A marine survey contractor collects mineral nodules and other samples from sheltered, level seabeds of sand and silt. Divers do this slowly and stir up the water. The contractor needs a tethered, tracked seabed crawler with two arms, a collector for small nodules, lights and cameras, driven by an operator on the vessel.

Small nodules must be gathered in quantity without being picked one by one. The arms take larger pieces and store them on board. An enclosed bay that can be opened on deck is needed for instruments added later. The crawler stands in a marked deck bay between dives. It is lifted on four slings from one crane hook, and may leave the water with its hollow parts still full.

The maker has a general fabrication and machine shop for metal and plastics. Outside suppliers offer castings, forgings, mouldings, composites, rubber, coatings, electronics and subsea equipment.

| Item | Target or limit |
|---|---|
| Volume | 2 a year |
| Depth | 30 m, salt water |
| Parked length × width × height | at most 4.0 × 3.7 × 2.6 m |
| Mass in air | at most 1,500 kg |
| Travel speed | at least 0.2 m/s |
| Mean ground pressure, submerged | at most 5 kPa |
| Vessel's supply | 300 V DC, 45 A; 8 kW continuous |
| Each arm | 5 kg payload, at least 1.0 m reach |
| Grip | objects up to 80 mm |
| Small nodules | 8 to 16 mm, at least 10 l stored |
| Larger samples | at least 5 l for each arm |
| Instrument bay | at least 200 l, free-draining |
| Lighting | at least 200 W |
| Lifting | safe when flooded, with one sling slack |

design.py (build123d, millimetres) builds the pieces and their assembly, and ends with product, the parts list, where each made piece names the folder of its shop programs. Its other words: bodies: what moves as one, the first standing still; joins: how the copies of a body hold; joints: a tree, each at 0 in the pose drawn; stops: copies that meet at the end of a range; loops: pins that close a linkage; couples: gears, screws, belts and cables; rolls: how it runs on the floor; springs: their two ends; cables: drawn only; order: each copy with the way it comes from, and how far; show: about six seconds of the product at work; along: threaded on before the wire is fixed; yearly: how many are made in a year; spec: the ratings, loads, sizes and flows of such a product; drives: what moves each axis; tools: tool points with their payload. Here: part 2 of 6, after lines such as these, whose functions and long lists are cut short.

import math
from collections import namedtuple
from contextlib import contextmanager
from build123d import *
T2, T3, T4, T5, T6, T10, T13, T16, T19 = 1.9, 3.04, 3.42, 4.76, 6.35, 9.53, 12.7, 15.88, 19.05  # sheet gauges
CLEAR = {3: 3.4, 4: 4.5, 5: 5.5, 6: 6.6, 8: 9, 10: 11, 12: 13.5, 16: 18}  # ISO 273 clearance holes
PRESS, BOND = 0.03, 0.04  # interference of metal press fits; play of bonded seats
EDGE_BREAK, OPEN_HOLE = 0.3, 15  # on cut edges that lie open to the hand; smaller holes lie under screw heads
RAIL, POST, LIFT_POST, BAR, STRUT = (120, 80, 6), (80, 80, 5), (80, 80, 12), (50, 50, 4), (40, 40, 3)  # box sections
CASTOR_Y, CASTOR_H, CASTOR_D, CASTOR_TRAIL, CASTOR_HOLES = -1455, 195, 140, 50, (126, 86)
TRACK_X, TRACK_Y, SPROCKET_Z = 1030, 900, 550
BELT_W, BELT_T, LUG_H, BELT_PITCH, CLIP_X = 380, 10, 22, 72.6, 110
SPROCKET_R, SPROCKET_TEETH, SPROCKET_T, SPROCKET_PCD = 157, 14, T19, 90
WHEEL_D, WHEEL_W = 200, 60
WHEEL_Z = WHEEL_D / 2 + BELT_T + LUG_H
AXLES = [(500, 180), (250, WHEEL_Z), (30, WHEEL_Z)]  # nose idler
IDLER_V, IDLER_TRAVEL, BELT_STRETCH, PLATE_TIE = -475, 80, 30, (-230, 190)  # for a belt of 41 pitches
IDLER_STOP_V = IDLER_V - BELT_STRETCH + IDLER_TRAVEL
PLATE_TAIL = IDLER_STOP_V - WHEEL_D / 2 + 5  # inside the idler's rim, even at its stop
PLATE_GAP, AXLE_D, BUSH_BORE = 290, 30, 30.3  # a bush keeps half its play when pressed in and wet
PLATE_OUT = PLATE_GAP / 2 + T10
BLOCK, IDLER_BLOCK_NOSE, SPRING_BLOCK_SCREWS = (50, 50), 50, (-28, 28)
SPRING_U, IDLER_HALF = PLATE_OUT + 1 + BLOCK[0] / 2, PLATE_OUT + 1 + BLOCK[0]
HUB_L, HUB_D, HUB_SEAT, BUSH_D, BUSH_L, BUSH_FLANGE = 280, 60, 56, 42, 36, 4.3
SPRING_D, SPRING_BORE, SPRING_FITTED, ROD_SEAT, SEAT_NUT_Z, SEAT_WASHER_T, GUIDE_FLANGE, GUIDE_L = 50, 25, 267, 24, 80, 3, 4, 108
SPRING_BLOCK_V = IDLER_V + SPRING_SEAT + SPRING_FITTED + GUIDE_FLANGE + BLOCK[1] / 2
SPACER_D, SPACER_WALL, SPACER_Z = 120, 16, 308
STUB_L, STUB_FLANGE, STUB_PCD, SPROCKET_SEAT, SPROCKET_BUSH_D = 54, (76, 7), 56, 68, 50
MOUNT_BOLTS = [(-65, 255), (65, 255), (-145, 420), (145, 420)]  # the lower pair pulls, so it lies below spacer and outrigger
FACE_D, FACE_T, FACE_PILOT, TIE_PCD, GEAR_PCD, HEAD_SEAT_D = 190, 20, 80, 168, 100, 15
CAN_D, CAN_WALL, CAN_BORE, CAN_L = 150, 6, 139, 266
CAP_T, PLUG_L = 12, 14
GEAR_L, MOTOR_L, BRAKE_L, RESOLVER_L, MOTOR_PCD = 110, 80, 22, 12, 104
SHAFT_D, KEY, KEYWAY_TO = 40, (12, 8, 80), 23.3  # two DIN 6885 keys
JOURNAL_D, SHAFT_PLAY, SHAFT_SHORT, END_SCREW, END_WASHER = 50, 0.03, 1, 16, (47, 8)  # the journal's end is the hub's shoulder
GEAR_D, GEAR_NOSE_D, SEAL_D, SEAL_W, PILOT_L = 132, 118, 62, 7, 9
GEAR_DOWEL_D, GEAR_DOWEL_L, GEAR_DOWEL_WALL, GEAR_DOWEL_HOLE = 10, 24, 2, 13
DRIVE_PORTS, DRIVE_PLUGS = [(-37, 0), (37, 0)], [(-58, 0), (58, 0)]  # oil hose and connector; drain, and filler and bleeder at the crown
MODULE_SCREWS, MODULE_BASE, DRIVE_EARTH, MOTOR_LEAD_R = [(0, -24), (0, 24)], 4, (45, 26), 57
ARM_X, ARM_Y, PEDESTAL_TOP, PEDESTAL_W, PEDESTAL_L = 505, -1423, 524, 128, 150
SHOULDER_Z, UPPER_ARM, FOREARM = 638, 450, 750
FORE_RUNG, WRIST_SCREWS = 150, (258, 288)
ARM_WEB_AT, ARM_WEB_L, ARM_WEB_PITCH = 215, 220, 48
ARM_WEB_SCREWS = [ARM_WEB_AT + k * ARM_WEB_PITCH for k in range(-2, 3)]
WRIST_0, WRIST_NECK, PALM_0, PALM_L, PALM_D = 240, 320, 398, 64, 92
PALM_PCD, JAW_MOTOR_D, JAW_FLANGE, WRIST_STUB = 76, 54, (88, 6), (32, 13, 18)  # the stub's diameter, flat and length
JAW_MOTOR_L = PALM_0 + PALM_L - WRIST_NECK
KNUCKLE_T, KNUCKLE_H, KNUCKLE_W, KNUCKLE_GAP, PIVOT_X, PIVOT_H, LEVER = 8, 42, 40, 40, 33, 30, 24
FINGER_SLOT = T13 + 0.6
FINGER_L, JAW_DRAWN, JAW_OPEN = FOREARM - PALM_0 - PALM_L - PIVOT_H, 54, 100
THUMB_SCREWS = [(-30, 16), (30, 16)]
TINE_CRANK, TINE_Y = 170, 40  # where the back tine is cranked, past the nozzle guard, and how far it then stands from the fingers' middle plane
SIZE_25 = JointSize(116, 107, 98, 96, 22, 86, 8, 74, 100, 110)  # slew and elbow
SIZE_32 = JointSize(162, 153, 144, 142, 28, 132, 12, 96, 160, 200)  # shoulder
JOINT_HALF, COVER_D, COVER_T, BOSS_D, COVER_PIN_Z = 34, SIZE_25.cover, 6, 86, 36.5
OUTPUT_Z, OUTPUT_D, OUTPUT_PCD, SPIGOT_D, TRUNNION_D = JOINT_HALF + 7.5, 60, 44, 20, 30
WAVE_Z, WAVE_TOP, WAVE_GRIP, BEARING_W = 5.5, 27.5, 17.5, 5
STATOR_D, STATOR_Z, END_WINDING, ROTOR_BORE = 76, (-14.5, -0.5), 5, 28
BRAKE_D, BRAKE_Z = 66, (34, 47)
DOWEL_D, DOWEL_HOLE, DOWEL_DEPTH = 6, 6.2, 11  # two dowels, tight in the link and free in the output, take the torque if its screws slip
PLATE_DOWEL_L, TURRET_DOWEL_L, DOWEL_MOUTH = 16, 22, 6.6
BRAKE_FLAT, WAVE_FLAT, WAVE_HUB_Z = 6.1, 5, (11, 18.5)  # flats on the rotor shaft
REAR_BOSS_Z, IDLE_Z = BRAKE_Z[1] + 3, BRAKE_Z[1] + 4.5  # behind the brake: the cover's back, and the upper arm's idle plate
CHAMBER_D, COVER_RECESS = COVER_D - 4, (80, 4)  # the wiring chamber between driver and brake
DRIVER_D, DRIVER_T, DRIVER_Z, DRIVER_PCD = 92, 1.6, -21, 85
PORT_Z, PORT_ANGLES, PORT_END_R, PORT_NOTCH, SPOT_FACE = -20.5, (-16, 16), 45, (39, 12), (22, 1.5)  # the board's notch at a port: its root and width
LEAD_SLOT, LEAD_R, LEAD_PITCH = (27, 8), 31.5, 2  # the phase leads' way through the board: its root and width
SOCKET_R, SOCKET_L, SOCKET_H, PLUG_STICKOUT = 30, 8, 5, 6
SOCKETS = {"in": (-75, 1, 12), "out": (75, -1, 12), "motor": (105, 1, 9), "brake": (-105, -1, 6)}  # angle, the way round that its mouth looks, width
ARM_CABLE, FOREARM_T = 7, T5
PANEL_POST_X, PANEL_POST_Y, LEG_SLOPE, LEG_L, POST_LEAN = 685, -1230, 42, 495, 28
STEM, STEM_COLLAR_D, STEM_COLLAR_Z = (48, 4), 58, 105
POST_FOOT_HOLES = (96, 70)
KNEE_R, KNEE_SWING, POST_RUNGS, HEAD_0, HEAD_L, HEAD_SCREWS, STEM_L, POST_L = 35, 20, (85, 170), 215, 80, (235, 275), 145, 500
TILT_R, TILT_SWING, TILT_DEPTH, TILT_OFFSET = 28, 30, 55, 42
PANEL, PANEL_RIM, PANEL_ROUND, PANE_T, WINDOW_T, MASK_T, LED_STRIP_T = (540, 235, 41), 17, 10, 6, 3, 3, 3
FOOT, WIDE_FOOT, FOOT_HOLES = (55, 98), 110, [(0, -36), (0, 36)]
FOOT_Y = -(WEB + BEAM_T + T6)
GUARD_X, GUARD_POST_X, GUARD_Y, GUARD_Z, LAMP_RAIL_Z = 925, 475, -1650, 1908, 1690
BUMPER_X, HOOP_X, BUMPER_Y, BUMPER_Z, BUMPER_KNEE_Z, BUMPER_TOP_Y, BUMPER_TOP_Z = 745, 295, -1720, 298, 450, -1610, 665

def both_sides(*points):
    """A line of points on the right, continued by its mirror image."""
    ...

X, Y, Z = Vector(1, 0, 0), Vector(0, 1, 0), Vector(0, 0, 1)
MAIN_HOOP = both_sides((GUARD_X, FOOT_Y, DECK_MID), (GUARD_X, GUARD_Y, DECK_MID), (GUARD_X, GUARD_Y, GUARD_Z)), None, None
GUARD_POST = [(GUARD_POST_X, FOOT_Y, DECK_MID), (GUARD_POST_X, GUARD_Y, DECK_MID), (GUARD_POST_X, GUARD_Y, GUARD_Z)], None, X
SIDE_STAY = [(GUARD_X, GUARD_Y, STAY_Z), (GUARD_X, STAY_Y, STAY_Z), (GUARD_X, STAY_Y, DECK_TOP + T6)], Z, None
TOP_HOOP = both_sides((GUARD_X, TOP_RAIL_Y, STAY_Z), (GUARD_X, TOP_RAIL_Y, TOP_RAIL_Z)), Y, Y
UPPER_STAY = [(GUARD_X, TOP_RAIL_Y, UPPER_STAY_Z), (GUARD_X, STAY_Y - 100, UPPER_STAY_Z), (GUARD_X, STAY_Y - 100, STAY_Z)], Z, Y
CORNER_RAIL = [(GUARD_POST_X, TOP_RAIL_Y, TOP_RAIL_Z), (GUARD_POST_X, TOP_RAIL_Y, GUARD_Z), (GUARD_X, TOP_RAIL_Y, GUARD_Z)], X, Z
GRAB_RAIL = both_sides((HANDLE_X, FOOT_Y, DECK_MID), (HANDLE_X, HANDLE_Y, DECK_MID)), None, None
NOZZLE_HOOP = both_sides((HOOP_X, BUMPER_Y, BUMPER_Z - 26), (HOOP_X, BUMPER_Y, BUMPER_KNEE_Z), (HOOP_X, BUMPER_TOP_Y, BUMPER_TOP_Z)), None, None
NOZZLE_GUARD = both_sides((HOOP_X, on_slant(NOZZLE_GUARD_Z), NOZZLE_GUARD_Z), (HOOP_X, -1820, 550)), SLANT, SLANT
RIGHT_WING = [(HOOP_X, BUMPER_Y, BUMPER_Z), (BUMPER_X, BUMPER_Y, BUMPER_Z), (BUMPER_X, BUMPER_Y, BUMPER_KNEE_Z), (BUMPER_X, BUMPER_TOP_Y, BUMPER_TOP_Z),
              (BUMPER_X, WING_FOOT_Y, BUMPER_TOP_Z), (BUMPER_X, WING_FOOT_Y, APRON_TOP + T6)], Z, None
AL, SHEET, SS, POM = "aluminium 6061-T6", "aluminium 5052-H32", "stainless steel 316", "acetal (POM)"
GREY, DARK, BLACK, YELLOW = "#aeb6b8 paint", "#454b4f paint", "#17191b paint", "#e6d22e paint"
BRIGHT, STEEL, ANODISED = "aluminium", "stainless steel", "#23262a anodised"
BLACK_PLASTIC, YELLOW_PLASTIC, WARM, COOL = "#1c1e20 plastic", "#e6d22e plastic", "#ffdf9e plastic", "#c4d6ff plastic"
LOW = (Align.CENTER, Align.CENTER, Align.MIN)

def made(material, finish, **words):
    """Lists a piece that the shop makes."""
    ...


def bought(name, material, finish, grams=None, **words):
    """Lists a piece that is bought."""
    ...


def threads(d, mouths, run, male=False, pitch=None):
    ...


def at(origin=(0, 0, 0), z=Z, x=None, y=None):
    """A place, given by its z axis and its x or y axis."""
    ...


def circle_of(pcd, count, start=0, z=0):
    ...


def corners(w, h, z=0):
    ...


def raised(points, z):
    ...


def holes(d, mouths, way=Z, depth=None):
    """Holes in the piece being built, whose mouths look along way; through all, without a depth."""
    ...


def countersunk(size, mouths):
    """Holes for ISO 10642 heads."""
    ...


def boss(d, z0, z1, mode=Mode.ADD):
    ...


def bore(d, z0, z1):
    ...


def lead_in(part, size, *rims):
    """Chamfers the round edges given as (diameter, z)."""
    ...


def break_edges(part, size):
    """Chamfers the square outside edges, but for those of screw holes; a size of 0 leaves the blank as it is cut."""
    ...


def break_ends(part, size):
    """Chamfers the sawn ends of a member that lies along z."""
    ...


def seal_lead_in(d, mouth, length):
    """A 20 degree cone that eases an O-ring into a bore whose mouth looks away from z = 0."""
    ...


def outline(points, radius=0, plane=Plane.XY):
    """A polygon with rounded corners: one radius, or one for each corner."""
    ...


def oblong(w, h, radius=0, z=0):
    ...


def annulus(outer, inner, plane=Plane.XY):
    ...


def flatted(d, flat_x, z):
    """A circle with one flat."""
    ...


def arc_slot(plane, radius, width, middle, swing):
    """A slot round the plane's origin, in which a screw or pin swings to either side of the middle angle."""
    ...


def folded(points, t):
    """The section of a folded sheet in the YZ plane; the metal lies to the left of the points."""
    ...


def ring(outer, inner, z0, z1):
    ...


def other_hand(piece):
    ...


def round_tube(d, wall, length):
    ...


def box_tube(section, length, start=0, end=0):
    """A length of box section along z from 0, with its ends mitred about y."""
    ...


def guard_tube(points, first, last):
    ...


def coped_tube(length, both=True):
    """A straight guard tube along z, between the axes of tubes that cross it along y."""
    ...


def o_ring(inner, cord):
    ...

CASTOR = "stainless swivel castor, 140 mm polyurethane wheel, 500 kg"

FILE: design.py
@bought(CASTOR, SS, DARK, 1400)
def make_castor_fork():
    top, r = CASTOR_H - 28, CASTOR_D / 2
    with BuildPart() as part:
        extrude(outline([(45, top), (-50, top), (-CASTOR_TRAIL - 22, r - 18), (-CASTOR_TRAIL + 14, r - 18), (45, top - 25)], [0, 0, 12, 12, 0], Plane.YZ), 45, both=True)
        with Locations((0, 0, 0)):
            Box(76, 300, CASTOR_H - 35.9, align=LOW, mode=Mode.SUBTRACT)
        boss(88, top, CASTOR_H - 16.1)
        bore(20.1, top - 20, CASTOR_H)
        with Locations(at((0, -CASTOR_TRAIL, r), X)):
            Cylinder(8, 118)
    return part.part


@bought(CASTOR, "TPU", "#6f7a55 plastic", 1300)
def make_castor_wheel():
    with BuildPart() as part:
        Cylinder(CASTOR_D / 2, 60)
        fillet(part.edges().filter_by(GeomType.CIRCLE), 6)
        bore(CASTOR_D - 30, 22, 30)
        bore(CASTOR_D - 30, -30, -22)
        Cylinder(20, 75.6)
        Hole(8.05)
    return part.part


@bought("zinc disc anode 100 x 25", "zinc", "zinc")
def make_anode():
    with BuildPart() as part:
        Cone(50, 44, 25, align=LOW)
        bore(24, 8, 25)
        Hole(CLEAR[6] / 2)
    return part.part


# ---------------------------------------------------------------- guards
@made(SS, BLACK)
def make_guard_foot():
    with BuildPart() as part:
        extrude(oblong(*FOOT, 5), T6)
        holes(CLEAR[8], [(0, 0), *FOOT_HOLES])
    return part.part


@made(SS, GREY)
def make_wide_foot():
    """Of the guard posts and the grab rail; its origin is on the tube's axis."""
    with BuildPart() as part:
        with BuildSketch():
            with Locations(((WIDE_FOOT - FOOT[0]) / 2, 0)):
                RectangleRounded(WIDE_FOOT, FOOT[1], 5)
        extrude(amount=T6)
        holes(CLEAR[8], [(0, 0), *FOOT_HOLES])
    return part.part


@made(SS, BLACK)
def make_main_hoop():
    return guard_tube(*MAIN_HOOP)


@made(SS, BLACK)
def make_guard_post():
    return guard_tube(*GUARD_POST)


@made(SS, BLACK)
def make_lamp_rail():
    return coped_tube(GUARD_X - GUARD_POST_X)


@made(SS, BLACK)
def make_side_stay():
    return guard_tube(*SIDE_STAY)


@made(SS, BLACK)
def make_top_hoop():
    return guard_tube(*TOP_HOOP)


@made(SS, BLACK)
def make_upper_stay():
    return guard_tube(*UPPER_STAY)


@made(SS, BLACK)
def make_corner_rail():
    return guard_tube(*CORNER_RAIL)


@made(SS, BLACK)
def make_grab_rail():
    return guard_tube(*GRAB_RAIL)


@made(SS, BLACK)
def make_nozzle_hoop():
    return guard_tube(*NOZZLE_HOOP)


@made(SS, BLACK)
def make_nozzle_guard():
    return guard_tube(*NOZZLE_GUARD)


@made(SS, BLACK)
def make_right_bumper():
    return guard_tube(*RIGHT_WING)


@made(SS, BLACK)
def make_left_bumper():
    return other_hand(make_right_bumper())


@made(SS, BLACK)
def make_bumper_rail():
    return coped_tube(BUMPER_X - HOOP_X)


@made(SS, BLACK)
def make_bumper_stub():
    return coped_tube(FOOT_Y - BUMPER_Y, both=False)


# ---------------------------------------------------------------- track units; plates have their origin on the sprocket's axis
def track_plate():
    """Its tail is a fork, in which the idler's axle slides; the nuts on the draw rods keep the axle in."""
    def down(points):
        return [(v, z - SPROCKET_Z) for v, z in points]
    with BuildPart() as part:
        extrude(outline(down([(0, 715), (PLATE_TAIL, 155), (PLATE_TAIL, 70), (270, 70), (550, 125), (550, 240)]), [120, 50, 60, 100, 40, 40]), T10)
        for side in (-1, 1):
            extrude(outline(down([(side * 190, 230), (side * 410, 230), (side * 190, 440)]), 20), T10, mode=Mode.SUBTRACT)
        with BuildSketch():
            with Locations((PLATE_TAIL, WHEEL_Z - SPROCKET_Z)):
                SlotCenterToCenter(2 * (IDLER_STOP_V - PLATE_TAIL), AXLE_D + 0.4)
        extrude(amount=T10, mode=Mode.SUBTRACT)
        fillet(part.edges().filter_by(Axis.Z).sort_by(Axis.X)[:2], 2)
        holes(CLEAR[12], down([*AXLES, PLATE_TIE]))
        holes(CLEAR[12], down([(SPRING_BLOCK_V, WHEEL_Z + z) for z in SPRING_BLOCK_SCREWS]))
    return part.part


@made(AL, BLACK)
def make_inner_track_plate(edge=EDGE_BREAK):
    with BuildPart() as part:
        add(track_plate())
        holes(FACE_PILOT + 0.4, [(0, 0)])
        holes(CLEAR[10], circle_of(TIE_PCD, 4))
        holes(CLEAR[12], [(v, z - SPROCKET_Z) for v, z in MOUNT_BOLTS])
        break_edges(part, edge)
    return part.part


@made(AL, BLACK, threads=threads(8, circle_of(STUB_PCD, 4, 45), T10 * Z))
def make_outer_track_plate(edge=EDGE_BREAK):
    with BuildPart() as part:
        add(track_plate())
        holes(AXLE_D + 4, [(0, 0)])
        holes(8, circle_of(STUB_PCD, 4, 45))
        holes(SPACER_D - 3 * SPACER_WALL, [(0, SPACER_Z - SPROCKET_Z)])  # floods the spacer
        holes(CLEAR[8], [p + Y * (SPACER_Z - SPROCKET_Z) for p in circle_of(SPACER_D - SPACER_WALL, 6)])
        holes(40, [(v, z - SPROCKET_Z) for v, z in MOUNT_BOLTS])  # for a socket on the mounting nuts
        break_edges(part, edge)
    return part.part


@made(AL, BLACK)
def make_track_spacer():
    """Makes one stiff frame of the two plates, so that the wheels' load goes to the mount and not through the drive's shaft"""
    with BuildPart() as part:
        add(round_tube(SPACER_D, SPACER_WALL, PLATE_GAP))
        holes(8, circle_of(SPACER_D - SPACER_WALL, 6, 0, PLATE_GAP), Z, 18)
    return part.part


def tapped_rod(d, length, thread, depth):
    """A round bar along z with a tapped hole in each end."""
    with BuildPart() as part:
        boss(d, 0, length)
        lead_in(part, 1, (d, 0), (d, length))
        bore(thread, 0, depth)
        bore(thread, length - depth, length)
    return part.part


@made(SS, STEEL)
def make_wheel_axle():
    return tapped_rod(AXLE_D, PLATE_GAP, 12, 27)


@made(SS, STEEL)
def make_idler_axle(edge=EDGE_BREAK):
    """Longer than the lathe takes: sawn from bright bar."""
    with BuildPart() as part:
        boss(AXLE_D, -IDLER_HALF, IDLER_HALF)
        holes(8, [(0, 0, side * SPRING_U) for side in (-1, 1)], Y)
        break_ends(part, edge)
    return part.part


@made(SS, STEEL)
def make_stub_axle():
    """Goes in from outside, and finds its place in the sprocket's bush before its flange is screwed tight."""
    d, t = STUB_FLANGE
    with BuildPart() as part:
        boss(AXLE_D, -STUB_L, 0)
        boss(d, 0, t)
        lead_in(part, 1, (AXLE_D, -STUB_L), (d, t))
        holes(CLEAR[8], circle_of(STUB_PCD, 4, 45))
    return part.part


@made(AL, ANODISED)
def make_wheel_hub():
    h = HUB_L / 2
    with BuildPart() as part:
        boss(HUB_SEAT + 0.08, -h, h)
        boss(HUB_D, WHEEL_W - h, h - WHEEL_W)
        bore(36, -h, h)
        bore(BUSH_D, -h, BUSH_L + 1 - h)
        bore(BUSH_D, h - BUSH_L - 1, h)
        lead_in(part, 1, *[(d, z) for d in (HUB_SEAT + 0.08, BUSH_D) for z in (-h, h)])
    return part.part


@made("HDPE", "#3a3d40 plastic")
def make_road_wheel():
    with BuildPart() as part:
        extrude(annulus(WHEEL_D, HUB_SEAT), WHEEL_W)
        lead_in(part, 5, (WHEEL_D, 0), (WHEEL_D, WHEEL_W))
        lead_in(part, 0.8, (HUB_SEAT, 0), (HUB_SEAT, WHEEL_W))
    return part.part


def flanged_bush(seat):
    """A water-lubricated plain bearing. The track plate keeps it in, and its flange keeps the wheel on, should their press fits relax."""
    with BuildPart() as part:
        boss(seat + 0.08, -BUSH_L, 0)
        boss(HUB_D + 4, 0, BUSH_FLANGE)
        Hole(BUSH_BORE / 2)
        lead_in(part, 0.8, (seat + 0.08, -BUSH_L), (BUSH_BORE, -BUSH_L), (BUSH_BORE, BUSH_FLANGE))
    return part.part


@made(POM, "white plastic")
def make_wheel_bush():
    return flanged_bush(BUSH_D)


@made(POM, "white plastic")
def make_sprocket_bush():
    return flanged_bush(SPROCKET_BUSH_D)


HUB_FACE, KEYWAY_L, HUB_RELIEF = CLIP_X - SPROCKET_T / 2, 90, 48


@made(AL, ANODISED)
def make_sprocket_hub():
    """It slides onto the shaft in anti-seize paste, and the end screw clamps it to the shoulder. Two keys bear on it with 50 MPa at the rated torque, and 90 MPa at the peak."""
    h = HUB_L / 2
    with BuildPart() as part:
        boss(SPROCKET_SEAT, -h, h)
        boss(110, -HUB_FACE, HUB_FACE)
        bore(SHAFT_D, -h, h)
        bore(HUB_RELIEF, KEYWAY_L - h, h)
        bore(SPROCKET_BUSH_D, h - BUSH_L - 1, h)
        lead_in(part, 0.8, (SPROCKET_SEAT, -h), (SPROCKET_SEAT, h), (SHAFT_D, -h), (SPROCKET_BUSH_D, h))
        extrude(oblong(2 * KEYWAY_TO, KEY[0], 0, -h), KEYWAY_L, mode=Mode.SUBTRACT)
        for side in (-1, 1):
            holes(10, circle_of(SPROCKET_PCD, 4, 45, side * HUB_FACE), side * Z, 24)
    return part.part


@made(SS, STEEL)
def make_end_washer():
    """Bears on the step in the sprocket hub, where the bush keeps it captive. With the stub axle out, a long key frees the drive from the hub"""
    d, t = END_WASHER
    with BuildPart() as part:
        extrude(annulus(d, CLEAR[END_SCREW]), t)
        lead_in(part, 0.5, (d, 0), (d, t))
    return part.part


@made(AL, ANODISED)
def make_sprocket(edge=EDGE_BREAK):
    tooth = outline([(SPROCKET_R - 4, -14), (SPROCKET_R + 12, -7), (SPROCKET_R + 12, 7), (SPROCKET_R - 4, 14)], [0, 3, 3, 0])
    with BuildPart() as part:
        with BuildSketch() as sketch:
            Circle(SPROCKET_R)
            with PolarLocations(0, SPROCKET_TEETH):
                add(tooth)
            fillet([v for v in sketch.vertices() if abs(Vector(v).length - SPROCKET_R) < 0.01], 3.5)
        extrude(amount=SPROCKET_T)
        holes(SPROCKET_SEAT + 0.3, [(0, 0)])
        holes(60, circle_of(210, 7))
        holes(CLEAR[10], circle_of(SPROCKET_PCD, 4, 45))
        break_edges(part, edge)
    return part.part

@made(AL, ANODISED, threads=threads(16, [Z * IDLER_BLOCK_NOSE], -(ROD_SEAT + 3) * Z))
def make_idler_block():
    """Sits on an end of the idler's axle, and carries the draw rod along z."""
    with BuildPart() as part:
        extrude(oblong(*BLOCK, 0, -26), 26 + IDLER_BLOCK_NOSE)
        holes(AXLE_D + 0.5, [(0, 0, 0)], X)
        holes(CLEAR[8], [(0, 0, 0)], Y)
        holes(16, [Z * IDLER_BLOCK_NOSE], Z, ROD_SEAT + 3)
    return part.part


@made(AL, ANODISED)
def make_spring_block():
    """Seats the recoil spring and guides the draw rod, which lies along y."""
    with BuildPart() as part:
        extrude(oblong(*BLOCK), 42, both=True)
        holes(16.5, [(SPRING_U - PLATE_OUT - BLOCK[0] / 2, 0, 0)], Y)
        holes(12, [(-BLOCK[0] / 2, 0, z) for z in SPRING_BLOCK_SCREWS], -X, 23)
    return part.part


@bought("die spring ISO 10243, 50 x 305, heavy load, 97 N/mm, epoxy coated", "spring steel", BLACK, 2000)
def make_recoil_spring():
    """A pair is caged at 7.4 kN, more than the 6.9 kN that the drive's peak puts on the idler, so that only a stone moves it. The slot, or with a stretched belt the guides, stop it at 29 % of its length; 30 % is allowed."""
    return ring(SPRING_D - 1, SPRING_BORE, 0, SPRING_FITTED)


@made(POM, BLACK_PLASTIC)
def make_spring_guide():
    """Keeps the spring's coat off the thread of the draw rod. The two in a spring meet end to end as its stop, wherever the take-up stands"""
    with BuildPart() as part:
        boss(SPRING_D - 1, -GUIDE_FLANGE, 0)
        boss(SPRING_BORE - 0.6, 0, GUIDE_L)
        Hole(8.25)
        lead_in(part, 1.5, (SPRING_BORE - 0.6, GUIDE_L))
    return part.part


def belt_line(out):
    """The closed line round sprocket and wheels, so far outside their rims, from the crest on."""
    rims = [(Vector(0, 0), SPROCKET_R), *((Vector(v, z - SPROCKET_Z), WHEEL_D / 2) for v, z in [(IDLER_V, WHEEL_Z), AXLES[1], AXLES[0]]), (Vector(0, 0), SPROCKET_R)]
    turns = [90]
    for (a, ra), (b, rb) in zip(rims, rims[1:]):
        normal = math.degrees(math.atan2((b - a).Y, (b - a).X) - math.acos((ra - rb) / (b - a).length))
        turns.append(turns[-1] + (normal - turns[-1]) % 360)
    with BuildLine() as line:
        arcs = [CenterArc(centre, r + out, a, b - a) for (centre, r), a, b in zip(rims, turns, [*turns[1:], 450])]
        for a, b in zip(arcs, arcs[1:]):
            Line(a @ 1, b @ 0)
    return line.wire()


@bought("endless rubber track belt 380 wide, 72.6 pitch, with two rows of steel clips", "rubber", "black rubber", 24000)
def make_track_belt():
    cord = belt_line(BELT_T / 2)
    count, crest = round(cord.length / BELT_PITCH), cord.param_at_point((0, SPROCKET_R + BELT_T / 2))

    def station(k):
        u = (crest + k / count) % 1
        return at(cord @ u, cord % u, y=(cord % u).cross(Z))

    def lug(dips):
        top, low = BELT_T / 2 + LUG_H, BELT_T / 2 + LUG_H / 2
        edge = [p for x in dips for p in ((x - 24, top), (x - 14, low), (x + 14, low), (x + 24, top))]
        return extrude(outline([(-BELT_W / 2, 0), (-BELT_W / 2, top), *edge, (BELT_W / 2, top), (BELT_W / 2, 0)]), 7, both=True)

    lugs = [lug([-CLIP_X, 0, CLIP_X]), lug([-162, -CLIP_X, -50, 50, CLIP_X, 162])]
    guide = extrude(outline([(-11, 0), (-7, -28), (7, -28), (11, 0)]), 16, both=True)
    window = Box(28, 3 * BELT_T, 36)
    guide_x = CLIP_X - WHEEL_W / 2 - 12
    with BuildPart() as part:
        extrude(Face(belt_line(BELT_T), [belt_line(0)]), BELT_W / 2, both=True)
        add([station(k + 0.5) * lugs[k % 2] for k in range(count)])
        add([station(k + 0.5) * Pos((-1) ** k * guide_x, 0) * guide for k in range(count)])
        add([station(k) * Pos(side * CLIP_X, 0) * window for k in range(count) for side in (-1, 1)], mode=Mode.SUBTRACT)
    return part.part


# ---------------------------------------------------------------- track drive
def seal_plug(d, z0, way):
    """A plug for a bore of d (H8/f7), with the groove of a 3 mm O-ring."""
    boss(d - 0.08, *sorted((z0, z0 + way * PLUG_L)))
    extrude(annulus(d + 1, d - 4.9, Plane.XY.offset(z0 + way * PLUG_L / 2)), 2, both=True, mode=Mode.SUBTRACT)


GEAR_DOWELS = circle_of(GEAR_PCD, 2, 90, -FACE_T)


@made(AL, ANODISED, threads=threads(8, circle_of(TIE_PCD, 4, 45), -FACE_T * Z) + threads(10, circle_of(TIE_PCD, 4), -FACE_T * Z))
def make_drive_face():
    """Two spring dowels in blind holes take the reducer's torque off its sealed screws: 6.4 kN each at the peak, which bear with 53 MPa."""
    with BuildPart() as part:
        boss(FACE_D, -FACE_T, 0)
        boss(FACE_PILOT, 0, PILOT_L)
        seal_plug(CAN_BORE, -FACE_T, -1)
        bore(120, -FACE_T - PLUG_L, -FACE_T)
        bore(FACE_PILOT, -FACE_T, 5 - FACE_T)
        bore(JOURNAL_D + 4, -FACE_T, PILOT_L)
        bore(SEAL_D, PILOT_L - 2 * SEAL_W, PILOT_L)
        lead_in(part, 0.8, (FACE_PILOT, PILOT_L), (SEAL_D, PILOT_L), (CAN_BORE - 0.08, -FACE_T - PLUG_L), (FACE_PILOT, -FACE_T))
        holes(10, circle_of(TIE_PCD, 4))
        holes(8, circle_of(TIE_PCD, 4, 45))
        holes(GEAR_DOWEL_D, GEAR_DOWELS, -Z, GEAR_DOWEL_HOLE)
        with Locations(*[p + Z * GEAR_DOWEL_HOLE for p in GEAR_DOWELS]):  # drill points
            Cone(GEAR_DOWEL_D / 2, 0, 0.3 * GEAR_DOWEL_D, align=(Align.CENTER, Align.CENTER, Align.MIN), mode=Mode.SUBTRACT)
        with Locations(*circle_of(GEAR_PCD, 6)):
            CounterBoreHole(CLEAR[8] / 2, HEAD_SEAT_D / 2, 10)
    return part.part


def pressure_tube(d, wall, seal, length):
    with BuildPart() as part:
        extrude(annulus(d, d - 2 * wall), length / 2, both=True)
        bore(seal, -length / 2, PLUG_L + 2 - length / 2)
        bore(seal, length / 2 - PLUG_L - 2, length / 2)
        for end in (-1, 1):
            seal_lead_in(seal, end * length / 2, 3)
    return part.part


@made(AL, ANODISED)
def make_drive_can():
    return pressure_tube(CAN_D, CAN_WALL, CAN_BORE, CAN_L)


@made(AL, ANODISED)
def make_drive_cap():
    with BuildPart() as part:
        boss(FACE_D, -CAP_T, 0)
        seal_plug(CAN_BORE, 0, 1)
        lead_in(part, 0.8, (CAN_BORE - 0.08, PLUG_L), (FACE_D, -CAP_T))
        holes(CLEAR[8], circle_of(TIE_PCD, 4, 45))
        holes(12, DRIVE_PORTS + DRIVE_PLUGS)
        holes(4, raised([*MODULE_SCREWS, DRIVE_EARTH], PLUG_L), Z, 9)
    return part.part


@bought("ORING 132x3", "rubber NBR", "black rubber")
def make_can_o_ring():  # O-rings are drawn as stretched on their seats
    return o_ring(CAN_BORE - 5, 3)


@bought("bonded seal washer M8, 8.7 x 14 x 1, with NBR lip", SS, STEEL)
def make_seal_washer():
    return ring(14, 8.7, 0, 1)


@bought("slotted spring pin ISO 8752 10 x 24, heavy duty", "spring steel", "blackened steel")
def make_spring_dowel():
    """Drawn as fitted, from 10.5 free: it is tight in both drilled holes, gives to their places, and shears at 35 kN. It lies in the drive's oil."""
    d = GEAR_DOWEL_D + PRESS
    with BuildPart() as part:
        extrude(annulus(d, d - 2 * GEAR_DOWEL_WALL), GEAR_DOWEL_L)
        lead_in(part, 0.8, (d, 0), (d, GEAR_DOWEL_L))
        Box(d, 1, GEAR_DOWEL_L, align=(Align.MIN, Align.CENTER, Align.MIN), mode=Mode.SUBTRACT)
    return part.part


@bought("rotary shaft seal 50 x 62 x 7, double lip, stainless spring", "rubber NBR", "black rubber")
def make_shaft_seal():
    """Two stand back to back: one keeps the oil in, the other the sea and its silt out."""
    return ring(SEAL_D + 0.2, JOURNAL_D, 0, SEAL_W)


GEAR = "planetary reducer 132, 100:1, 500 N m, 800 N m peak, taper roller output bearings, dowelled flange, stainless output shaft with shoulder and end thread"
GEAR_END = -FACE_T - GEAR_L
JOURNAL_END = PLATE_OUT - HUB_L / 2
KEY_Z, SHAFT_END = JOURNAL_END + KEYWAY_L / 2, JOURNAL_END + KEYWAY_L - SHAFT_SHORT


@bought(GEAR, "ductile iron", "blackened steel", 7000,
        threads=threads(8, circle_of(GEAR_PCD, 6, 0, -FACE_T), -18 * Z) + threads(6, circle_of(MOTOR_PCD, 4, 45, GEAR_END), 14 * Z))
def make_track_reducer():
    with BuildPart() as part:
        boss(GEAR_NOSE_D, GEAR_END, -FACE_T)
        boss(GEAR_D, GEAR_END, -FACE_T - PLUG_L - 1)
        boss(FACE_PILOT - 0.04, -FACE_T, 4 - FACE_T)
        bore(JOURNAL_D + 0.1, -60, 0)
        bore(86.2, GEAR_END + 39.9, -FACE_T - 24.9)
        bore(36.1, GEAR_END, GEAR_END + 40)
        bore(60, GEAR_END, GEAR_END + 4)
        holes(8, circle_of(GEAR_PCD, 6, 0, -FACE_T), Z, 18)
        holes(GEAR_DOWEL_D, GEAR_DOWELS, Z, GEAR_DOWEL_L / 2)
        holes(6, circle_of(MOTOR_PCD, 4, 45, GEAR_END), -Z, 14)
    return part.part


@bought(GEAR, SS, STEEL, 3000, threads=threads(END_SCREW, [Z * SHAFT_END], -36 * Z))
def make_track_reducer_output():
    """Planet carrier and shaft; the shaft is duplex stainless 1.4462, ground under the seals"""
    with BuildPart() as part:
        boss(86, GEAR_END + 40, -FACE_T - 25)
        boss(JOURNAL_D, -FACE_T - 25, JOURNAL_END)
        boss(SHAFT_D - SHAFT_PLAY, JOURNAL_END, SHAFT_END)
        lead_in(part, 1, (JOURNAL_D, JOURNAL_END), (SHAFT_D - SHAFT_PLAY, SHAFT_END))
        holes(END_SCREW, [Z * SHAFT_END], Z, 36)  # DIN 332 centre thread
        with Locations(*circle_of(SHAFT_D - 2, 2, 0, KEY_Z)):
            Box(KEY[1], KEY[0], KEY[2], mode=Mode.SUBTRACT)
    return part.part


@bought("parallel key DIN 6885 B 12 x 8 x 80", SS, STEEL)
def make_drive_key():
    with BuildPart() as part:
        Box(KEY[1], KEY[0], KEY[2])
    return part.part


@bought(GEAR, "alloy steel 42CrMo4", STEEL, 240)
def make_track_reducer_input():
    """The motor's keyed shaft slides into it (DIN 6885, 5 x 5)."""
    with BuildPart() as part:
        boss(36, GEAR_END + 3.2, GEAR_END + 39.8)
        bore(14.02, GEAR_END, 0)
        Box(9.3, 5.02, 3 * GEAR_L, align=(Align.MIN, Align.CENTER, Align.CENTER), mode=Mode.SUBTRACT)
    return part.part


MOTOR = "brushless servo motor 300 V 750 W, 4.8 N m at 1500 rpm, with resolver, thermal protector and 5 N m power-off brake, for running in oil"
MOTOR_END = GEAR_END - MOTOR_L
MOTOR_SOCKET_Z = MOTOR_END + 8


@bought(MOTOR, "electrical steel M270-35A", "#2f4f7f paint", 2000)
def make_track_motor_stator():
    with BuildPart() as part:
        boss(115, GEAR_END - 6, GEAR_END)
        boss(59.96, GEAR_END, GEAR_END + 3)
        boss(90, MOTOR_END, GEAR_END)
        with Locations((MOTOR_LEAD_R - 4, 0, MOTOR_SOCKET_Z)):
            Box(20, 16, 12)  # keyed socket
        bore(56, MOTOR_END + 8, GEAR_END - 10)
        bore(14.1, MOTOR_END, 0)
        holes(CLEAR[6], circle_of(MOTOR_PCD, 4, 45))
    return part.part


@bought(MOTOR, "steel C45", STEEL, 1100)
def make_track_motor_rotor():
    with BuildPart() as part:
        boss(14, MOTOR_END - BRAKE_L - RESOLVER_L + 2, GEAR_END + 32)
        with Locations((6.5, 0, GEAR_END + 18)):
            Box(5, 5, 22)
        boss(55, MOTOR_END + 8.2, GEAR_END - 10.2)
        boss(64, MOTOR_END - 5, MOTOR_END - 1)  # brake disc
    return part.part


@bought(MOTOR, "steel C45", "blackened steel", 600)
def make_track_brake():
    with BuildPart() as part:
        boss(84, MOTOR_END - BRAKE_L, MOTOR_END)
        bore(66, MOTOR_END - 5.3, MOTOR_END)
        bore(18, MOTOR_END - BRAKE_L, 0)
    return part.part


@bought(MOTOR, "copper", "copper", 120)
def make_track_resolver():
    return ring(52, 14.6, MOTOR_END - BRAKE_L - RESOLVER_L, MOTOR_END - BRAKE_L)


def potted_module(w, h):
    """An electronic unit on a base plate with two screw holes."""
    with BuildPart() as part:
        extrude(oblong(w, 58, 3), MODULE_BASE)
        Box(w, 38, h, align=LOW)
        holes(CLEAR[4], MODULE_SCREWS)
    return part.part


@bought("potted servo driver module 400 V 12 A, RS-485, with brake output and safe torque off", AL, "#1f6b3a plastic", 110)
def make_motor_driver():
    return potted_module(56, 22)


@bought("oil compensator 1.5 l, 0.3 bar, rolling diaphragm", POM, BLACK_PLASTIC, 4500, threads=threads(10, [(0, -40), (0, 40)], 18 * Z))
def make_oil_compensator():
    with BuildPart() as part:
        boss(150, 0, 60)
        boss(130, 60, 250)
        boss(150, 250, 270)
        boss(16, 270, 320)
        holes(10, [(0, -40), (0, 40)], -Z, 18)
    return part.part


# ---------------------------------------------------------------- joint module, for slew, shoulder and elbow
SEAT_Z = JOINT_HALF - COVER_T


def joint_seat(top, size=SIZE_25):
    """The hole and screws by which a plate holds a joint module and keeps its cover in, and the notch for the cover's pin."""
    holes(BOSS_D + 0.4, [(0, 0, top)], Z, T6)
    extrude(outline([(0, -2.3), (BOSS_D / 2 + 5, -2.3), (BOSS_D / 2 + 5, 2.3), (0, 2.3)], 0.5, Plane.XY.offset(top)), -T6, mode=Mode.SUBTRACT)
    countersunk(4, circle_of(size.pcd, 4, 45, top))


def joint_ports(radius, z=PORT_Z):
    return [(X * radius).rotate(Axis.Z, angle) + Z * z for angle in PORT_ANGLES]


def joint_housing(size):
    gear_z = WAVE_TOP - size.gear_l
    with BuildPart() as part:
        extrude(annulus(size.d, STATOR_D - 6), JOINT_HALF, both=True)
        bore(STATOR_D, STATOR_Z[0], gear_z)
        bore(size.gear_d, gear_z, SEAT_Z)
        bore(CHAMBER_D, -SEAT_Z, DRIVER_Z)
        for side, d in ((-1, COVER_D), (1, size.cover)):
            bore(d, *sorted((side * SEAT_Z, side * JOINT_HALF)))
            seal_lead_in(d, side * JOINT_HALF, 2)
        lead_in(part, 0.5, (STATOR_D, gear_z), (size.d, -JOINT_HALF), (size.d, JOINT_HALF))
        for side in (-1, 1):
            holes(4, circle_of(size.pcd, 4, 45, side * JOINT_HALF), side * Z, 12.5)
        holes(4, circle_of(size.gear_pcd, size.gear_screws, 0, gear_z), Z, 9.5)
        holes(3, circle_of(DRIVER_PCD, 2, 90, DRIVER_Z), -Z, 7.5)
        for port, angle in zip(joint_ports(size.d / 2), PORT_ANGLES):
            holes(SPOT_FACE[0], [port], X.rotate(Axis.Z, angle), SPOT_FACE[1])  # the seat of the connector's O-ring
            holes(12, [port], X.rotate(Axis.Z, angle), size.d / 2 - PORT_END_R)
    return part.part


@made(AL, ANODISED)
def make_joint_housing():
    return joint_housing(SIZE_25)


@made(AL, ANODISED)
def make_shoulder_housing():
    return joint_housing(SIZE_32)


def cover_blank(d, top):
    """A plug with an O-ring groove, and a boss that stands in the link's plate."""
    with BuildPart() as part:
        boss(d - 0.06, SEAT_Z, JOINT_HALF)
        boss(BOSS_D, JOINT_HALF, top)
        extrude(annulus(d + 1, d - 2.4, Plane.XY.offset(SEAT_Z + 1.5)), 2, mode=Mode.SUBTRACT)
        lead_in(part, 0.3, (d - 0.06, SEAT_Z), (BOSS_D, top))
    return part.part


def seal_cover(size):
    with BuildPart() as part:
        add(cover_blank(size.cover, JOINT_HALF + 6))
        Hole(OUTPUT_D / 2 + 0.5)
        bore(OUTPUT_D + 12, SEAT_Z, SEAT_Z + 7)
        lead_in(part, 0.5, (OUTPUT_D + 12, SEAT_Z))
    return part.part


@made(AL, ANODISED)
def make_seal_cover():
    return seal_cover(SIZE_25)


@made(AL, ANODISED)
def make_shoulder_cover():
    return seal_cover(SIZE_32)


@made(AL, ANODISED)
def make_trunnion_cover():
    """It closes the wiring chamber and carries the brake; a pin in its boss passes the brake's torque to the link's plate."""
    roof, floor = SEAT_Z + COVER_RECESS[1], BRAKE_Z[1]
    with BuildPart() as part:
        add(cover_blank(COVER_D, REAR_BOSS_Z))
        boss(TRUNNION_D - 0.08, JOINT_HALF, IDLE_Z + 7)
        bore(COVER_RECESS[0], SEAT_Z, roof)
        bore(BRAKE_D, SEAT_Z, floor)
        bore(21, floor, floor + BEARING_W + 0.1)
        bore(18, floor, floor + BEARING_W + 1.5)
        lead_in(part, 0.5, (TRUNNION_D - 0.08, IDLE_Z + 7), (COVER_RECESS[0], SEAT_Z), (BRAKE_D, roof), (21, floor))
        holes(4 - PRESS, [(BOSS_D / 2, 0, COVER_PIN_Z)], X, 7.5)
    return part.part


@made(SS, STEEL)
def make_rotor_shaft():
    tail, nose = -BRAKE_Z[1] - BEARING_W, WAVE_HUB_Z[1]
    with BuildPart() as part:
        boss(12, tail, nose)
        boss(14, -BRAKE_Z[1], WAVE_Z)
        boss(ROTOR_BORE, *STATOR_Z)
        lead_in(part, 0.4, (12, tail), (12, nose), (14, -BRAKE_Z[1]), (ROTOR_BORE, STATOR_Z[1]))
        for x, z0, z1 in ((BRAKE_FLAT, tail, -BRAKE_Z[0]), (WAVE_FLAT, *WAVE_HUB_Z)):
            with Locations((x, 0, z0)):
                Box(4, 14, z1 - z0, align=(Align.MIN, Align.CENTER, Align.MIN), mode=Mode.SUBTRACT)
    return part.part


WAVE = "strain wave reducer size 25, flat, 100:1, 75 N m mean, 110 N m peak, with cross roller output bearing"
SHOULDER_WAVE = "strain wave reducer size 32, flat, 160:1, 151 N m mean, 261 N m peak, with cross roller output bearing"
OUTPUT_THREADS = threads(6, circle_of(OUTPUT_PCD, 6, 30, OUTPUT_Z), -13 * Z)
CUP_Z = WAVE_Z + BEARING_W, WAVE_TOP - 5


def circular_spline(size):
    with BuildPart() as part:
        boss(size.gear_d - 0.04, WAVE_TOP - size.gear_l, WAVE_TOP)
        bore(STATOR_D, STATOR_Z[0], WAVE_Z)
        bore(21 + BOND, WAVE_Z, CUP_Z[0])
        bore(size.cup_d + 0.2, CUP_Z[0], CUP_Z[1] + 0.1)
        bore(OUTPUT_D + 0.2, CUP_Z[1], WAVE_TOP)
        with Locations(*circle_of(size.gear_pcd, size.gear_screws, 0, WAVE_TOP)):
            CounterBoreHole(CLEAR[4] / 2, 3.75, size.gear_l - WAVE_GRIP)
    return part.part


def flexspline(size):
    """With the output flange, which is ordered with two clearance holes for the link's dowels."""
    with BuildPart() as part:
        boss(size.cup_d, CUP_Z[0] + 0.1, CUP_Z[1])
        boss(OUTPUT_D, CUP_Z[1], OUTPUT_Z)
        boss(SPIGOT_D, OUTPUT_Z, OUTPUT_Z + 3)
        bore(size.cup_d - 12, CUP_Z[0], CUP_Z[1] - 1)
        holes(6, circle_of(OUTPUT_PCD, 6, 30, OUTPUT_Z), Z, 13)
        holes(DOWEL_HOLE, circle_of(OUTPUT_PCD, 2, 0, OUTPUT_Z), Z, DOWEL_DEPTH)
    return part.part


def flatted_ring(outer, shaft, flat_x, z0, z1):
    """A ring that slides onto a shaft with a flat."""
    with BuildPart() as part:
        boss(outer, z0, z1)
        extrude(flatted(shaft + BOND, flat_x + BOND / 2, z0), z1 - z0, mode=Mode.SUBTRACT)
    return part.part


@bought(WAVE, "steel C45", STEEL, 420)
def make_circular_spline():
    return circular_spline(SIZE_25)


@bought(WAVE, SS, STEEL, 380, threads=OUTPUT_THREADS)
def make_flexspline():
    return flexspline(SIZE_25)


@bought(WAVE, "bearing steel 100Cr6", "blackened steel", 90)
def make_wave_generator():
    return flatted_ring(SIZE_25.cup_d - 12.4, 12, WAVE_FLAT, *WAVE_HUB_Z)


@bought(SHOULDER_WAVE, "steel C45", STEEL, 1300)
def make_shoulder_circular_spline():
    return circular_spline(SIZE_32)


@bought(SHOULDER_WAVE, SS, STEEL, 520, threads=OUTPUT_THREADS)
def make_shoulder_flexspline():
    return flexspline(SIZE_32)


@bought(SHOULDER_WAVE, "bearing steel 100Cr6", "blackened steel", 170)
def make_shoulder_wave_generator():
    return flatted_ring(SIZE_32.cup_d - 12.4, 12, WAVE_FLAT, *WAVE_HUB_Z)


JOINT_MOTOR = "frameless brushless motor 76 x 14, 48 V, 1.25 N m, 3.5 N m peak"


@bought(JOINT_MOTOR, "copper", "copper", 300)
def make_joint_stator():
    """The stack, and its end windings."""
    with BuildPart() as part:
        boss(STATOR_D - 0.06, *STATOR_Z)
        boss(STATOR_D - 7, STATOR_Z[0] - END_WINDING, STATOR_Z[1] + END_WINDING)
        Hole(28.5)
    return part.part


@bought(JOINT_MOTOR, "steel C45", "blackened steel", 110)
def make_joint_rotor():
    return ring(56, ROTOR_BORE - PRESS, *STATOR_Z)


JOINT_BRAKE = "power-off brake 24 V 1.5 N m, with floating disc and its air gap set by its maker"


@bought(JOINT_BRAKE, "steel C45", "blackened steel", 220)
def make_joint_brake():
    """Magnet, armature and pressure plate."""
    with BuildPart() as part:
        boss(BRAKE_D - 0.06, *BRAKE_Z)
        Hole(11)
        bore(57, BRAKE_Z[0] + 1.5, BRAKE_Z[0] + 4.5)
    return part.part


@bought(JOINT_BRAKE, "steel C45", "brass", 25)
def make_brake_disc():
    """It slides off the shaft's flat with the cover, and so lays the driver bare."""
    return flatted_ring(56, 14, BRAKE_FLAT, BRAKE_Z[0] + 1.6, BRAKE_Z[0] + 4.4)


@bought("magnetic ring of a multi-turn absolute encoder, 40 x 14", SS, BLACK_PLASTIC, 20)
def make_encoder_ring():
    return ring(40, 14 + BOND, DRIVER_Z - 2, STATOR_Z[0])


def socket_place(name):
    """The middle of a socket on the driver; its mouth looks along y."""
    angle, way, _ = SOCKETS[name]
    return Rot(0, 0, angle) * at((SOCKET_R, 0, DRIVER_Z - DRIVER_T - SOCKET_H / 2), y=way * Y)


@bought("ring servo driver 48 V 10 A, 20 A through its two bus sockets, RS-485, with motor and brake sockets, keyed plugs, absolute encoder head and leak sensor", "FR4", "#1f6b3a plastic", 35)
def make_joint_driver():
    """All four sockets lie open to the fingers when the rear cover is off."""
    with BuildPart() as part:
        with BuildSketch(Plane.XY.offset(DRIVER_Z)):
            add(annulus(DRIVER_D, 41.5))
            for angle, (root, width) in ((180, LEAD_SLOT), *((angle, PORT_NOTCH) for angle in PORT_ANGLES)):
                with PolarLocations(DRIVER_D / 2, 1, angle):
                    SlotOverall(DRIVER_D - 2 * root, width, mode=Mode.SUBTRACT)
        extrude(amount=-DRIVER_T)
        for name, (_, _, width) in SOCKETS.items():
            with Locations(socket_place(name)):
                Box(width, SOCKET_L, SOCKET_H)
                Box(width - 1, SOCKET_L / 2 + PLUG_STICKOUT, SOCKET_H - 1, align=(Align.CENTER, Align.MIN, Align.CENTER))  # its keyed plug
        with Locations(*[Rot(0, 0, 200 + 11 * k) * Pos(DRIVER_D / 2 - 5, 0, DRIVER_Z - DRIVER_T - 0.5) for k in range(6)]):
            Box(6, 5, 1)  # the bridge, over the shoulder that cools it
        holes(CLEAR[3], circle_of(DRIVER_PCD, 2, 90))
    return part.part


@bought("BEARING 6801", "bearing steel 100Cr6", STEEL)
def make_bearing_inner():
    return ring(14.9, 12, 0, 5)


@bought("BEARING 6801", "bearing steel 100Cr6", STEEL)
def make_bearing_outer():
    return ring(21, 15, 0, 5)


@bought("spring-loaded PTFE shaft seal 60 x 72 x 7", "PTFE", "white plastic")
def make_joint_seal():
    return ring(OUTPUT_D + 12.08, OUTPUT_D, SEAT_Z, SEAT_Z + 7)


@bought("ORING 94x1.5", "rubber NBR", "black rubber")
def make_joint_o_ring():
    return o_ring(COVER_D - 2.5, 1.5)


@bought("ORING 139x1.5", "rubber NBR", "black rubber")
def make_shoulder_o_ring():
    return o_ring(SIZE_32.cover - 2.5, 1.5)


# ---------------------------------------------------------------- arm links; a plate's x runs along its link
YOKE_SCREW_Y, YOKE_SCREW_DROP = 32, SHOULDER_Z - (PEDESTAL_TOP - T6 - JOINT_HALF + OUTPUT_Z + T19 / 2)
RING_R, CHEEK_R = SIZE_25.d / 2 + 4, SIZE_32.d / 2 + 4


@made(AL, ANODISED)
def make_keeper_ring():
    with BuildPart() as part:
        boss(2 * RING_R, 0, T6)
        joint_seat(T6)
    return part.part


def output_holes(x=0):
    holes(SPIGOT_D + 0.3, [(x, 0)])
    with Locations(*[at(p + X * x, -Z) for p in circle_of(OUTPUT_PCD, 2)]):  # reamed, with a lead-in
        CounterSinkHole((DOWEL_D - PRESS) / 2, DOWEL_MOUTH / 2, counter_sink_angle=90)
    holes(CLEAR[6], [p + X * x for p in circle_of(OUTPUT_PCD, 6, 30)])


@made(AL, BRIGHT)
def make_turret_base():
    with BuildPart() as part:
        Box(2 * JOINT_HALF, 84, T19, align=LOW)
        output_holes()
        for side in (-1, 1):
            holes(8, [(side * JOINT_HALF, y, T19 / 2) for y in (-YOKE_SCREW_Y, YOKE_SCREW_Y)], side * X, 16)
    return part.part


@made(AL, BRIGHT)
def make_turret_cheek():
    with BuildPart() as part:
        boss(2 * CHEEK_R, 0, T6)
        extrude(outline([(0, 5 - CHEEK_R), (YOKE_SCREW_DROP + 9, -42), (YOKE_SCREW_DROP + 9, 42), (0, CHEEK_R - 5)], [0, 4, 4, 0]), T6)
        joint_seat(T6, SIZE_32)
        holes(CLEAR[8], [(YOKE_SCREW_DROP, y) for y in (-YOKE_SCREW_Y, YOKE_SCREW_Y)])
    return part.part


def upper_arm_plate():
    with BuildPart() as part:
        with BuildSketch() as sketch:
            Rectangle(UPPER_ARM, 52, align=(Align.MIN, Align.CENTER))
            with Locations((0, 0), (UPPER_ARM, 0)):
                Circle(38)
            fillet([v for v in sketch.vertices() if abs(v.Y) > 1], 60)
        extrude(amount=T6)
        holes(CLEAR[8], [(s, 0) for s in ARM_WEB_SCREWS])
    return part.part


@made(AL, BRIGHT)
def make_upper_arm_drive_plate(edge=EDGE_BREAK):
    with BuildPart() as part:
        add(upper_arm_plate())
        output_holes()
        output_holes(UPPER_ARM)
        break_edges(part, edge)
    return part.part


@made(AL, BRIGHT)
def make_upper_arm_idle_plate(edge=EDGE_BREAK):
    with BuildPart() as part:
        add(upper_arm_plate())
        holes(TRUNNION_D + 4, [(0, 0), (UPPER_ARM, 0)])
        break_edges(part, edge)
    return part.part


@bought("flanged polymer plain bearing 30 x 34 x 7", POM, BLACK_PLASTIC)
def make_trunnion_bush():
    with BuildPart() as part:
        boss(TRUNNION_D + 4.06, -6, 0)
        boss(42, 0, 1)
        Hole(TRUNNION_D / 2)
    return part.part


@made(AL, ANODISED)
def make_upper_arm_web():
    """Makes one beam of the two plates: the slew's 60 N m twist it by less than 1 degree, and the five screws of an edge hold the peak by friction"""
    width = OUTPUT_Z + IDLE_Z
    with BuildPart() as part:
        extrude(oblong(width, ARM_WEB_L, 2), T19)
        for side in (-1, 1):
            holes(8, [(side * width / 2, s - ARM_WEB_AT, T19 / 2) for s in ARM_WEB_SCREWS], side * X, 21)
    return part.part


@made(AL, BRIGHT)
def make_forearm_rung():
    return tapped_rod(18, 2 * JOINT_HALF, 6, 13)


@made(AL, BRIGHT)
def make_forearm_plate(edge=EDGE_BREAK):
    with BuildPart() as part:
        with BuildSketch() as sketch:
            add(outline([(0, -27), (WRIST_NECK - 15, -27), (WRIST_NECK - 15, 27), (0, 27)], [0, 8, 8, 0]))
            Circle(RING_R)
            fillet([v for v in sketch.vertices() if 0 < v.X < RING_R], 80)
        extrude(amount=FOREARM_T)
        joint_seat(FOREARM_T)
        holes(CLEAR[6], [(s, 0) for s in (FORE_RUNG, *WRIST_SCREWS)])
        break_edges(part, edge)
    return part.part


WRIST = "subsea rotary actuator 48 V 25 W, 15 N m, hollow shaft, with absolute encoder and brake"


@bought(WRIST, AL, BRIGHT, 650, threads=[t for side in (-1, 1) for t in threads(6, [(side * JOINT_HALF, 0, s - WRIST_NECK) for s in WRIST_SCREWS], -13 * side * X)])
def make_wrist_actuator():
    """Its origin is in the output face."""
    with BuildPart() as part:
        extrude(oblong(2 * JOINT_HALF, 56, 3, WRIST_0 - WRIST_NECK), WRIST_NECK - WRIST_0 - 2)
        bore(40.1, -26, 0)
        bore(48.1, -26.1, -17.9)
        Hole(5)
        for side in (-1, 1):
            holes(6, [(side * JOINT_HALF, 0, s - WRIST_NECK) for s in WRIST_SCREWS], side * X, 13)
    return part.part


@bought(WRIST, SS, STEEL, 200, threads=[t for side in (-1, 1) for t in threads(5, [(0, side * WRIST_STUB[0] / 2, WRIST_STUB[2] / 2)], -11 * side * Y)])
def make_wrist_output():
    d, flat_x, length = WRIST_STUB
    with BuildPart() as part:
        boss(40, -26, 0)
        boss(48, -26, -18)
        extrude(flatted(d - 0.05, flat_x - 0.03, 0), length)
        Hole(5)
        holes(5, [Z * length / 2], Y)
    return part.part


PALM_SCREWS = [(X * (PALM_PCD / 2)).rotate(Axis.Z, angle) for angle in (55, 125, 235, 305)]


@made(AL, ANODISED)
def make_palm():
    """A collar behind the jaw actuator's flange; the knuckle's screws clamp the flange between the two."""
    d, seat, rim = JAW_FLANGE[0], PALM_L - JAW_FLANGE[1], PALM_L - 0.2
    with BuildPart() as part:
        boss(PALM_D, 0, rim)
        fillet(part.edges().sort_by(Axis.Z)[0], 17)
        bore(JAW_MOTOR_D + 0.2, 0, rim)
        bore(d, seat, rim)
        lead_in(part, 0.5, (d, rim), (JAW_MOTOR_D + 0.2, seat))
        holes(5, raised(PALM_SCREWS, seat), Z, 13)
    return part.part


@made(AL, ANODISED)
def make_knuckle():
    with BuildPart() as part:
        extrude(annulus(PALM_D, KNUCKLE_GAP - 0.5), KNUCKLE_H)
        with BuildSketch(Plane.XY.offset(KNUCKLE_T)):
            Rectangle(PALM_D + 2, PALM_D + 2)
            Rectangle(PALM_D + 2, KNUCKLE_W, mode=Mode.SUBTRACT)
            Rectangle(PALM_D + 2, FINGER_SLOT)
            Rectangle(KNUCKLE_GAP, PALM_D)
        extrude(amount=KNUCKLE_H, mode=Mode.SUBTRACT)
        holes(CLEAR[5], PALM_SCREWS)
        holes(8 - PRESS, [(side * PIVOT_X, 0, PIVOT_H) for side in (-1, 1)], Y)
        holes(5, [(x, KNUCKLE_W / 2, z) for x, z in THUMB_SCREWS], Y, KNUCKLE_W / 2)
    return part.part

@made(AL, ANODISED)
def make_finger():
    """A bell crank: its origin is the pivot, x points outward, y along the hand."""
    grip = JAW_DRAWN / 2 - PIVOT_X
    with BuildPart() as part:
        extrude(outline([(-LEVER - 8, -8), (12, -14), (12, 130), (grip + 8, FINGER_L), (grip, FINGER_L), (grip, FINGER_L - 60), (-8, 14), (-LEVER - 8, 8)],
                        [6, 11, 300, 3, 2, 0, 5, 6]), T13)
        holes(8.1, [(0, 0)])
        with BuildSketch():
            with Locations((-LEVER, 0)):
                SlotOverall(7.1, 6.1)
        extrude(amount=T13, mode=Mode.SUBTRACT)
    return part.part


@made(SHEET, ANODISED)
def make_back_tine():
    """The fixed middle prong, against which the fingers gather a nodule. Its crank lets them close on the middle of a large one."""
    out = TINE_Y - KNUCKLE_W / 2
    with BuildPart() as part:
        extrude(folded([(0, 0), (TINE_CRANK, 0), (TINE_CRANK + out, -out), (270, -out)], T5), 45, both=True)
        extrude(outline(both_sides((39, KNUCKLE_T + 0.5), (39, 25), (18, 40), (18, 140), (6, 155), (4, 262)), [2, 4, 8, 8, 8, 3, 3, 8, 8, 8, 4, 2]),
                out + T5, both=True, mode=Mode.INTERSECT)
        holes(CLEAR[5], THUMB_SCREWS)
    return part.part


JAW = "subsea linear actuator 48 V 25 W, 6500 N at 1 mm/s, planetary gear and self-locking screw, with encoder, flange and clevis"


@bought(JAW, AL, BRIGHT, 1250)
def make_jaw_actuator():
    """The bright barrel of the hand; its origin is in the flange's face, and its tail sits on the wrist's stub."""
    d, flat_x, length = WRIST_STUB
    with BuildPart() as part:
        boss(JAW_MOTOR_D, -JAW_MOTOR_L, 0)
        boss(JAW_FLANGE[0] - 0.1, -JAW_FLANGE[1], 0)
        bore(14.1, -24, 0)
        bore(24.1, -24, -10)
        extrude(flatted(d, flat_x, -JAW_MOTOR_L), length + 1, mode=Mode.SUBTRACT)
        holes(CLEAR[5], PALM_SCREWS)
        holes(CLEAR[5], [Z * (length / 2 - JAW_MOTOR_L)], Y)
    return part.part


@bought(JAW, SS, STEEL, 110)
def make_jaw_rod():
    with BuildPart() as part:
        boss(14, -20, PIVOT_H - 18)
        boss(24, -20, -14)
        with Locations((0, 0, PIVOT_H - 22)):
            Box(31, 22, 29, align=LOW)
        with Locations((0, 0, PIVOT_H - 13)):
            Box(40, FINGER_SLOT, 30, align=LOW, mode=Mode.SUBTRACT)
        holes(6 - PRESS, [(side * (PIVOT_X - LEVER), 0, PIVOT_H) for side in (-1, 1)], Y)
    return part.part


# ---------------------------------------------------------------- panel posts and light panels
KNEE_BACK = KNEE_R + 35


@made(AL, BLACK)
def make_post_foot():
    with BuildPart() as part:
        extrude(oblong(124, 110, 6), T10)
        holes(CLEAR[8], [(0, 0), *corners(*POST_FOOT_HOLES)])
    return part.part


@made(AL, BLACK)
def make_post_leg():
    return box_tube(BAR, LEG_L - KNEE_BACK, 90 - LEG_SLOPE)


@made(AL, BLACK)
def make_post_knee():
    with BuildPart() as part:
        extrude(oblong(BAR[0], BAR[1], 0, -KNEE_BACK), KNEE_BACK + 22)
        holes(8, [(0, 0, 0), (0, 0, -KNEE_R)], X)
    return part.part


@made(AL, BRIGHT)
def make_post_plate(edge=EDGE_BREAK):
    with BuildPart() as part:
        with BuildSketch() as sketch:
            add(outline([(0, -25), (HEAD_0 + HEAD_L, -25), (HEAD_0 + HEAD_L, 25), (0, 25)], [0, 5, 5, 0]))
            Circle(KNEE_R + 13)
            fillet([v for v in sketch.vertices() if 0 < v.X < KNEE_R + 13], 50)
        extrude(amount=T6)
        extrude(arc_slot(Plane.XY, KNEE_R, 8.3, 180 + 90 - LEG_SLOPE - POST_LEAN, KNEE_SWING), T6, mode=Mode.SUBTRACT)
        holes(8.3, [(0, 0)])
        holes(CLEAR[6], [(s, 0) for s in (*POST_RUNGS, *HEAD_SCREWS)])
        break_edges(part, edge)
    return part.part


@made(AL, BRIGHT)
def make_post_rung():
    return tapped_rod(18, BAR[0], 6, 12)


@made(AL, BRIGHT)
def make_post_head():
    with BuildPart() as part:
        extrude(oblong(BAR[0], BAR[1]), HEAD_L)
        for side in (-1, 1):
            holes(6, [(side * BAR[0] / 2, 0, s - HEAD_0) for s in HEAD_SCREWS], side * X, 12)
    return part.part


@made(AL, BRIGHT)
def make_post_stem():
    with BuildPart() as part:
        add(round_tube(*STEM, STEM_L))
        holes(6, [(0, STEM[0] / 2, 10)], Y, 2 * STEM[1])  # drain
    return part.part


@made(AL, BRIGHT)
def make_post_collar():
    return ring(STEM_COLLAR_D, STEM[0] + 0.3, 0, T5)


@made(AL, BRIGHT)
def make_post_lug():
    with BuildPart() as part:
        boss(2 * TILT_R + 26, 0, T13)
        Box(POST_L - HEAD_0 - HEAD_L - STEM_L, 48, T13, align=(Align.MAX, Align.CENTER, Align.MIN))
        holes(8, [(0, 0), (X * TILT_R).rotate(Axis.Z, -90 - POST_LEAN)])
    return part.part


@made(SHEET, ANODISED)
def make_tilt_bracket():
    """Its origin is on the tilt axis, which lies along y; the panel's back lies on its top"""
    with BuildPart() as part:
        extrude(folded([(TILT_OFFSET + 22, TILT_DEPTH), (T13 / 2, TILT_DEPTH), (T13 / 2, -TILT_R - 14)], T6), 48, both=True)
        for side in (-1, 1):
            extrude(outline([(side * 49, 10), (side * 49, -TILT_R - 15), (side * 28, -TILT_R - 15)], 0, Plane.XZ), -20, mode=Mode.SUBTRACT)
        extrude(arc_slot(Plane.XZ, TILT_R, 8.3, -90, TILT_SWING), -20, mode=Mode.SUBTRACT)
        holes(8.3, [(0, 0, 0)], Y)
        holes(CLEAR[10], [(0, TILT_OFFSET)])
    return part.part


PANEL_ROOM = PANEL[0] - 2 * PANEL_RIM, PANEL[1] - 2 * PANEL_RIM
PANEL_FLOOR = PANEL[2] - LED_STRIP_T - 4 * PANE_T - WINDOW_T
